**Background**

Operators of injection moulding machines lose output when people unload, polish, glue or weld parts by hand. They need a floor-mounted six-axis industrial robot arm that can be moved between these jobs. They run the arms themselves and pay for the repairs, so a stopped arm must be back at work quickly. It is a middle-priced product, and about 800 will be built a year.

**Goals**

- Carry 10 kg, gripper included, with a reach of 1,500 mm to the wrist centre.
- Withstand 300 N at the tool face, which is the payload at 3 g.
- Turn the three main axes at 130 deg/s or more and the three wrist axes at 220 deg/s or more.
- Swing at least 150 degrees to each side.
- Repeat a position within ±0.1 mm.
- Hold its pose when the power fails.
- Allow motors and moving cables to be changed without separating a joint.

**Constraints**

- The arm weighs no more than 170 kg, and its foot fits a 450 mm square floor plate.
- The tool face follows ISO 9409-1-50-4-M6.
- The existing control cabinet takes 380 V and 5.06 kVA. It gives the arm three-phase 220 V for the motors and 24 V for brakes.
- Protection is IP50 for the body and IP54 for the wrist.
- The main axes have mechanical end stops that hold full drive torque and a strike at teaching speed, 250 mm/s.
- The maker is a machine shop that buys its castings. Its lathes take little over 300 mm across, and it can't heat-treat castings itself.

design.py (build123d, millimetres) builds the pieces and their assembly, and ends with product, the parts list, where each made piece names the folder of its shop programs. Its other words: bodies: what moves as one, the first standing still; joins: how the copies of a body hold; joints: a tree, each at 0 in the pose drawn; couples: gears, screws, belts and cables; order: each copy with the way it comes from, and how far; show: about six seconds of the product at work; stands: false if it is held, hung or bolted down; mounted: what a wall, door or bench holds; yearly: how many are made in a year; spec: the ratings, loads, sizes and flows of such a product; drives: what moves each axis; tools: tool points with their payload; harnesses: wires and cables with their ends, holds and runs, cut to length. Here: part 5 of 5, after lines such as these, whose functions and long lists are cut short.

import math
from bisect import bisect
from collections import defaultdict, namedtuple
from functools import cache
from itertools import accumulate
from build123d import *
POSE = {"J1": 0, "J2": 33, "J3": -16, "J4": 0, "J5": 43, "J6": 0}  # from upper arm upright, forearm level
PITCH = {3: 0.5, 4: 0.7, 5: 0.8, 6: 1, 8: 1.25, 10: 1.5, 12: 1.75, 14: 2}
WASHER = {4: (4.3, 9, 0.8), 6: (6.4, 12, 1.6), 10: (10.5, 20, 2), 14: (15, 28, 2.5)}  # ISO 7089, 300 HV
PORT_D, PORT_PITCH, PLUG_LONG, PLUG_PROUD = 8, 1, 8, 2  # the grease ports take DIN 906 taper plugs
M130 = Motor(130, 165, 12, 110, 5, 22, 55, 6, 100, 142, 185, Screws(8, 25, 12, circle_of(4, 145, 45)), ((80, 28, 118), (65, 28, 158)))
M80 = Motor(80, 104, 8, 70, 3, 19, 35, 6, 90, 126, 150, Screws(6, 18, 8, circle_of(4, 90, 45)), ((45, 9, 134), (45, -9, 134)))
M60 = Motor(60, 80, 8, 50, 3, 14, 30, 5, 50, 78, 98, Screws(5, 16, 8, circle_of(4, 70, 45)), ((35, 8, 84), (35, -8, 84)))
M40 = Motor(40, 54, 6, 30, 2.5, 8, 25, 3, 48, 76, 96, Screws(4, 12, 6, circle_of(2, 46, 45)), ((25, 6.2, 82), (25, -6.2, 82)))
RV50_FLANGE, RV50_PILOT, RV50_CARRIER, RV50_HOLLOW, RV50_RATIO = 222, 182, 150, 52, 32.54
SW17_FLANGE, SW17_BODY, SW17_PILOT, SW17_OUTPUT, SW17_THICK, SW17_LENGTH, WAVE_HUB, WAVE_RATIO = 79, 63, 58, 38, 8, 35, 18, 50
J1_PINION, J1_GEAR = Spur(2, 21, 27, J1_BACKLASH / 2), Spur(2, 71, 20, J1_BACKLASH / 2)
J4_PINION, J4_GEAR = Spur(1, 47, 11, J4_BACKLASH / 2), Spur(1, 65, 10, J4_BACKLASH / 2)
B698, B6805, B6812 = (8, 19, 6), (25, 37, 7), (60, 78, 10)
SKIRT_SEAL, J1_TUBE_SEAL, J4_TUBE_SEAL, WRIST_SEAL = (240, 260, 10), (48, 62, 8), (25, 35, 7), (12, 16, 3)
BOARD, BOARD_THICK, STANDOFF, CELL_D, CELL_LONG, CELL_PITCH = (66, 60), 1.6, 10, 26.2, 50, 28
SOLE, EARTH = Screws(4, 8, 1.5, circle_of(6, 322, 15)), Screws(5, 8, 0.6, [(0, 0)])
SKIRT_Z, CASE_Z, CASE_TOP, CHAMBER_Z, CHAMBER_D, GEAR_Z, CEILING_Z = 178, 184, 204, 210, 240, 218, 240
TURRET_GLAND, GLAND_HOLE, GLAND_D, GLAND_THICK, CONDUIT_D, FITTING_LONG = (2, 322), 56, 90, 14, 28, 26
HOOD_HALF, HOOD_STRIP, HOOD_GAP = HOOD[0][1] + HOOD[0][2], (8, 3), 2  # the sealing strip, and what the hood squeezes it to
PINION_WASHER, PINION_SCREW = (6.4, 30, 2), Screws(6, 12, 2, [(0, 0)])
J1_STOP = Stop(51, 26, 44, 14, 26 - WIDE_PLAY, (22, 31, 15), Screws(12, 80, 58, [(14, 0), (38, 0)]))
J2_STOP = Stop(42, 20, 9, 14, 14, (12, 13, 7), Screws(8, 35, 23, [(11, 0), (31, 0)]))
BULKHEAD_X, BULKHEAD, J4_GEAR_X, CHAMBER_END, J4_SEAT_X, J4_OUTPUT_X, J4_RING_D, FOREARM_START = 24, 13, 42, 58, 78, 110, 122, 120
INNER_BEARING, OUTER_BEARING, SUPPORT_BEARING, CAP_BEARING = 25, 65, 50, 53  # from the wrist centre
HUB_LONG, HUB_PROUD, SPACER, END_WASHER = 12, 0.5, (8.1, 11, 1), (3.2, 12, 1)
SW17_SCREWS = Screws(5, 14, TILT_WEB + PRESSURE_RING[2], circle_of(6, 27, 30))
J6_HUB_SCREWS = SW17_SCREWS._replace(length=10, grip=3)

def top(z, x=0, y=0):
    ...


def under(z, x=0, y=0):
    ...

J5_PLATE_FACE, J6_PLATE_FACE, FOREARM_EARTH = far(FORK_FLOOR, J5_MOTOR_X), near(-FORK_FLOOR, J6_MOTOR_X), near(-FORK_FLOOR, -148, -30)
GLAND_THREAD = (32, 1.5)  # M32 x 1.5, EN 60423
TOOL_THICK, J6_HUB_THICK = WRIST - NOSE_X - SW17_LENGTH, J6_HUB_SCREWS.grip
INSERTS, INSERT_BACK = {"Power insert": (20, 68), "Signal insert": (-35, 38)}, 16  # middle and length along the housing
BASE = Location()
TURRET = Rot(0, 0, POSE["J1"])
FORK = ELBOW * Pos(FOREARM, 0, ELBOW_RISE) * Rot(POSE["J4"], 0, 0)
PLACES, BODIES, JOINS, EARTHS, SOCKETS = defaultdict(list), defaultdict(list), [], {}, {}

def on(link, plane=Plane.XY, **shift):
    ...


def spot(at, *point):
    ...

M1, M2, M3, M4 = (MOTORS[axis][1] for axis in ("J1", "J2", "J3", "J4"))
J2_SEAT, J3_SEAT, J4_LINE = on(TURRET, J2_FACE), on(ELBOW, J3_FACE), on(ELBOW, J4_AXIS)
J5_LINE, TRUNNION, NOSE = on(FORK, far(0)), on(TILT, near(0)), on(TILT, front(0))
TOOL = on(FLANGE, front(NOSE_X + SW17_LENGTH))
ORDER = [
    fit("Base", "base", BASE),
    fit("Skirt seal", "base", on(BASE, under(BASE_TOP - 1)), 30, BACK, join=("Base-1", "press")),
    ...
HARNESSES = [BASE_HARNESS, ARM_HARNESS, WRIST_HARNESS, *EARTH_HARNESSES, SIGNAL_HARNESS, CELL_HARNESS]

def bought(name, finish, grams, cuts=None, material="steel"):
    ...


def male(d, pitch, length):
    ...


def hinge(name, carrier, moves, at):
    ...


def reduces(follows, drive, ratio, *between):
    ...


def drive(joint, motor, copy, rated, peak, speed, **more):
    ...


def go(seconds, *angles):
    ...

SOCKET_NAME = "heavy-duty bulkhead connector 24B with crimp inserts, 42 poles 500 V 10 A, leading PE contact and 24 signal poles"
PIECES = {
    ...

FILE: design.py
    "J5 belt": bought("toothed belt HTD 435-3M-6", "black rubber", 7, material="rubber CR"),
    "J6 belt": bought("toothed belt HTD 300-3M-6", "black rubber", 5, material="rubber CR"),
    **{f"Bearing {number} {ring}": bought("sealed ball bearing {}-2RS, {} x {} x {}".format(number, *size), "steel", round(share * grams, 1))
       for number, size, grams in ((698, B698, 7), (6805, B6805, 22)) for ring, share in (("inner", 0.35), ("outer", 0.65))},
    "Bearing 6812 inner": bought("ball bearing 6812, 60 x 78 x 10", "steel", 40),
    "Bearing 6812 outer": bought("ball bearing 6812, 60 x 78 x 10", "steel", 65),
    **{name: bought("radial shaft seal {} x {} x {} NBR".format(*size), "black rubber", grams, material="rubber NBR")
       for name, size, grams in (("Skirt seal", SKIRT_SEAL, 120), ("J1 tube seal", J1_TUBE_SEAL, 14), ("J4 tube seal", J4_TUBE_SEAL, 5), ("Wrist shaft seal", WRIST_SEAL, 1))},
    **{name: {"bought": name.replace("O-ring", "ORING")} for name in PLACES if name.startswith("O-ring")},
    **{name: {"bought": name.replace("Screw", "ISO4762"), "finish": "zinc steel"} for name in PLACES if name.startswith("Screw")},
    **{name: {"bought": name.replace("Set screw", "ISO4026")} for name in PLACES if name.startswith("Set screw")},
    **{f"Low screw M{d}x{length}": bought(f"low-head cap screw DIN 7984 M{d}x{length}", "zinc steel", grams) | male(d, PITCH[d], length)
       for (d, length, *_), grams in ((J6_HUB_SCREWS, 2.5), (SW17_SCREWS, 3), (PINION_SCREW, 4))},
    **{name: {"bought": name.replace("Dowel", "ISO2338")} for name in PLACES if name.startswith("Dowel")},
    "Grease plug": bought("taper socket plug DIN 906 M8x1, its thread precoated with sealant", "zinc steel", 2) | male(PORT_D, PORT_PITCH, PLUG_LONG - PLUG_PROUD),
    "Conduit fitting": bought("conduit fitting M32 x 1.5 for 28 mm corrugated conduit", "chrome", 90, material="brass") | male(*GLAND_THREAD, 12),
    **{f"Washer M{d}": {"bought": f"ISO7089 M{d}", "finish": "zinc steel"} for d in WASHER},
    "Earth screw": {"bought": f"ISO4762 M{EARTH.d}x{EARTH.length}", "finish": "zinc steel"},
    "Earth washer": bought("serrated lock washer DIN 6798 A 5.3", "zinc steel", 0.3),
    **{name: bought("polyurethane buffer pad {} x {} x {}, 90 Shore A".format(*stop.buffer), "black rubber", grams, material="TPU")
       for name, stop, grams in (("Stop buffer", J2_STOP, 1.3), ("J1 stop buffer", J1_STOP, 12))},
    "J4 tube bush": bought("flanged polymer bush 18 x 20 x 22", "grey plastic", 2, material="acetal (POM)"),

    "Hood seal": bought("self-adhesive closed-cell EPDM sponge strip {} x {}, 1.05 m".format(*HOOD_STRIP), "black rubber", 4, material="foam"),
    "Dust cap": bought("push-in dust cap for a 4 mm hole", "black rubber", 0.2, material="rubber NBR"),
    "Spacer ring": bought("ground shim ring 8 x 11 x 1", "steel", 0.3),
    "End washer": bought("large washer {} x {} x {}, hardened".format(*END_WASHER), "zinc steel", 0.8),
    "Pinion washer": bought("large washer {} x {} x {}".format(*PINION_WASHER), "zinc steel", 11),
    "Key": bought("parallel key DIN 6885 A 2 x 2 x 8", "steel", 0.2),
    "Standoff": {"bought": f"STANDOFF M3x{STANDOFF}"},
    "Cell": bought("lithium thionyl chloride primary cell ER26500, 3.6 V 8.5 Ah", "blue plastic", 53),
    "Cell holder": bought("battery holder for two C cells, with spring contacts and leads", "black plastic", 18, material="PP"),
    "Connector housing": bought(SOCKET_NAME, "light grey paint", 190, material="aluminium A380"),
    **{name: bought(SOCKET_NAME, "grey plastic", length, material="PC V0") for name, (_, length) in INSERTS.items()},
}
PIECES["Motor 60 tail encoder"] = dict(PIECES["Motor 60 encoder"])
PIECES["Gland plate"]["threads"] = [{"male": False, "d": GLAND_THREAD[0], "pitch": GLAND_THREAD[1], "from": [0, 0, GLAND_THICK], "to": [0, 0, -3]}]

product = {
    "name": "Six-axis industrial robot arm, 10 kg, 1500 mm",
    "yearly": 800,
    "pieces": PIECES,
    "bodies": dict(BODIES),
    "joins": JOINS,
    "joints": [
        hinge("J1", "base", "turret", on(BASE, top(CASE_Z))),
        hinge("J2", "turret", "upper arm", J2_SEAT),
        hinge("J3", "upper arm", "elbow", J3_SEAT),
        hinge("J4", "elbow", "forearm", J4_LINE * Pos(0, 0, J4_SEAT_X)),
        hinge("J5", "forearm", "tilt body", TRUNNION),
        hinge("J6", "tilt body", "flange", TOOL),
        hinge("J1 input", "turret", "J1 input", on(TURRET, top(CEILING_Z))),
        hinge("J1 rotor", "turret", "J1 rotor", M1),
        hinge("J2 rotor", "turret", "J2 rotor", M2),
        hinge("J3 rotor", "elbow", "J3 rotor", M3),
        hinge("J4 input", "elbow", "J4 input", J4_LINE * Pos(0, 0, J4_SEAT_X)),
        hinge("J4 rotor", "elbow", "J4 rotor", on(M4, under(0))),
        hinge("J5 input", "forearm", "J5 input", J5_LINE * Pos(0, 0, OUTER_BEARING)),
        hinge("J5 rotor", "forearm", "J5 rotor", on(FORK, J5_PLATE_FACE)),
        hinge("J6 input", "tilt body", "J6 input", NOSE * Pos(0, 0, INNER_BEARING)),
        hinge("J6 cross shaft", "tilt body", "J6 cross shaft", TRUNNION * Pos(0, 0, INNER_BEARING)),
        hinge("J6 rotor", "forearm", "J6 rotor", on(FORK, J6_PLATE_FACE)),
    ],
    "couples": [
        reduces("J1 input", "J1", -RV50_RATIO, "J1 reducer input-1", "J1 reducer carrier-1"),
        {"follows": "J1 rotor", "drive": "J1 input", "ratio": -J1_GEAR.teeth / J1_PINION.teeth, "between": ["J1 pinion-1", "J1 centre gear-1"]},
        reduces("J2 rotor", "J2", -121, "J2 reducer input gear-1", "J2 reducer carrier-1"),
        reduces("J3 rotor", "J3", 81, "J3 reducer input gear-1", "J3 reducer carrier-1"),
        reduces("J4 input", "J4", WAVE_RATIO + 1, "J4 wave generator-1", "J4 reducer output-1"),  # the flexspline stands, the ring turns
        {"follows": "J4 rotor", "drive": "J4 input", "ratio": -J4_GEAR.teeth / J4_PINION.teeth, "between": ["J4 pinion-1", "J4 gear-1"]},
        reduces("J5 input", "J5", WAVE_RATIO, "Wrist wave generator-1", "Wrist reducer output-1"),
        {"follows": "J5 rotor", "drive": "J5 input", "between": ["J5 motor pulley-1", "J5 driven pulley-1"], "belt": "J5 belt-1"},
        reduces("J6 input", "J6", -WAVE_RATIO, "Wrist wave generator-2", "Wrist reducer output-2"),
        {"follows": "J6 cross shaft", "drive": "J6 input", "ratio": -1, "between": ["Mitre gear-1", "Mitre gear-2"]},
        {"follows": "J6 rotor", "drive": "J6 cross shaft", "between": ["J6 motor pulley-1", "J6 driven pulley-1"], "belt": "J6 belt-1"},
    ],
    # rated: the motor's torque times the ratio at 70 to 80 per cent, or the reducer's rating if that is less; speed: at about 3000 rpm
    "drives": [drive("J1", M130, 1, 420, 1225, 163), drive("J2", M130, 2, 412, 1029, 148), drive("J3", M80, 1, 155, 412, 223),
               drive("J4", M60, 1, 31, 94, 250), drive("J5", M60, 2, 21, 44, 270), drive("J6", M40, 1, 12, 35, 337, **{"with": "J5"})],
    "tools": [{"on": "Tool flange-1", "at": spot(TOOL, 0, 0, TOOL_THICK), "payload_kg": 10}],
    "harnesses": HARNESSES,
    "order": ORDER,
    "show": [go(1.2, 0, -35, 15, 0, 20, 0), go(0.8, 0, 10, -30, 0, 20, 90), go(1.3, 95, -45, -10, 0, -35, -90),
             go(1.7, -75, -10, 5, 90, 70, 180), go(1.2, *POSE.values())],
    "stands": False,
    "mounted": ["Base-1"],
    # volts and watts are the cabinet's, which gives the arm 220 V; the body is IP50 and the wrist IP54
    "spec": {"grams": 150000, "volts": 380, "watts": 5060, "ip": 50, "mates": [["Tool flange-1", "PCD 50"]],
             "loads": [{"on": "Tool flange-1", "newtons": 300}]},  # the payload at 3 g
}
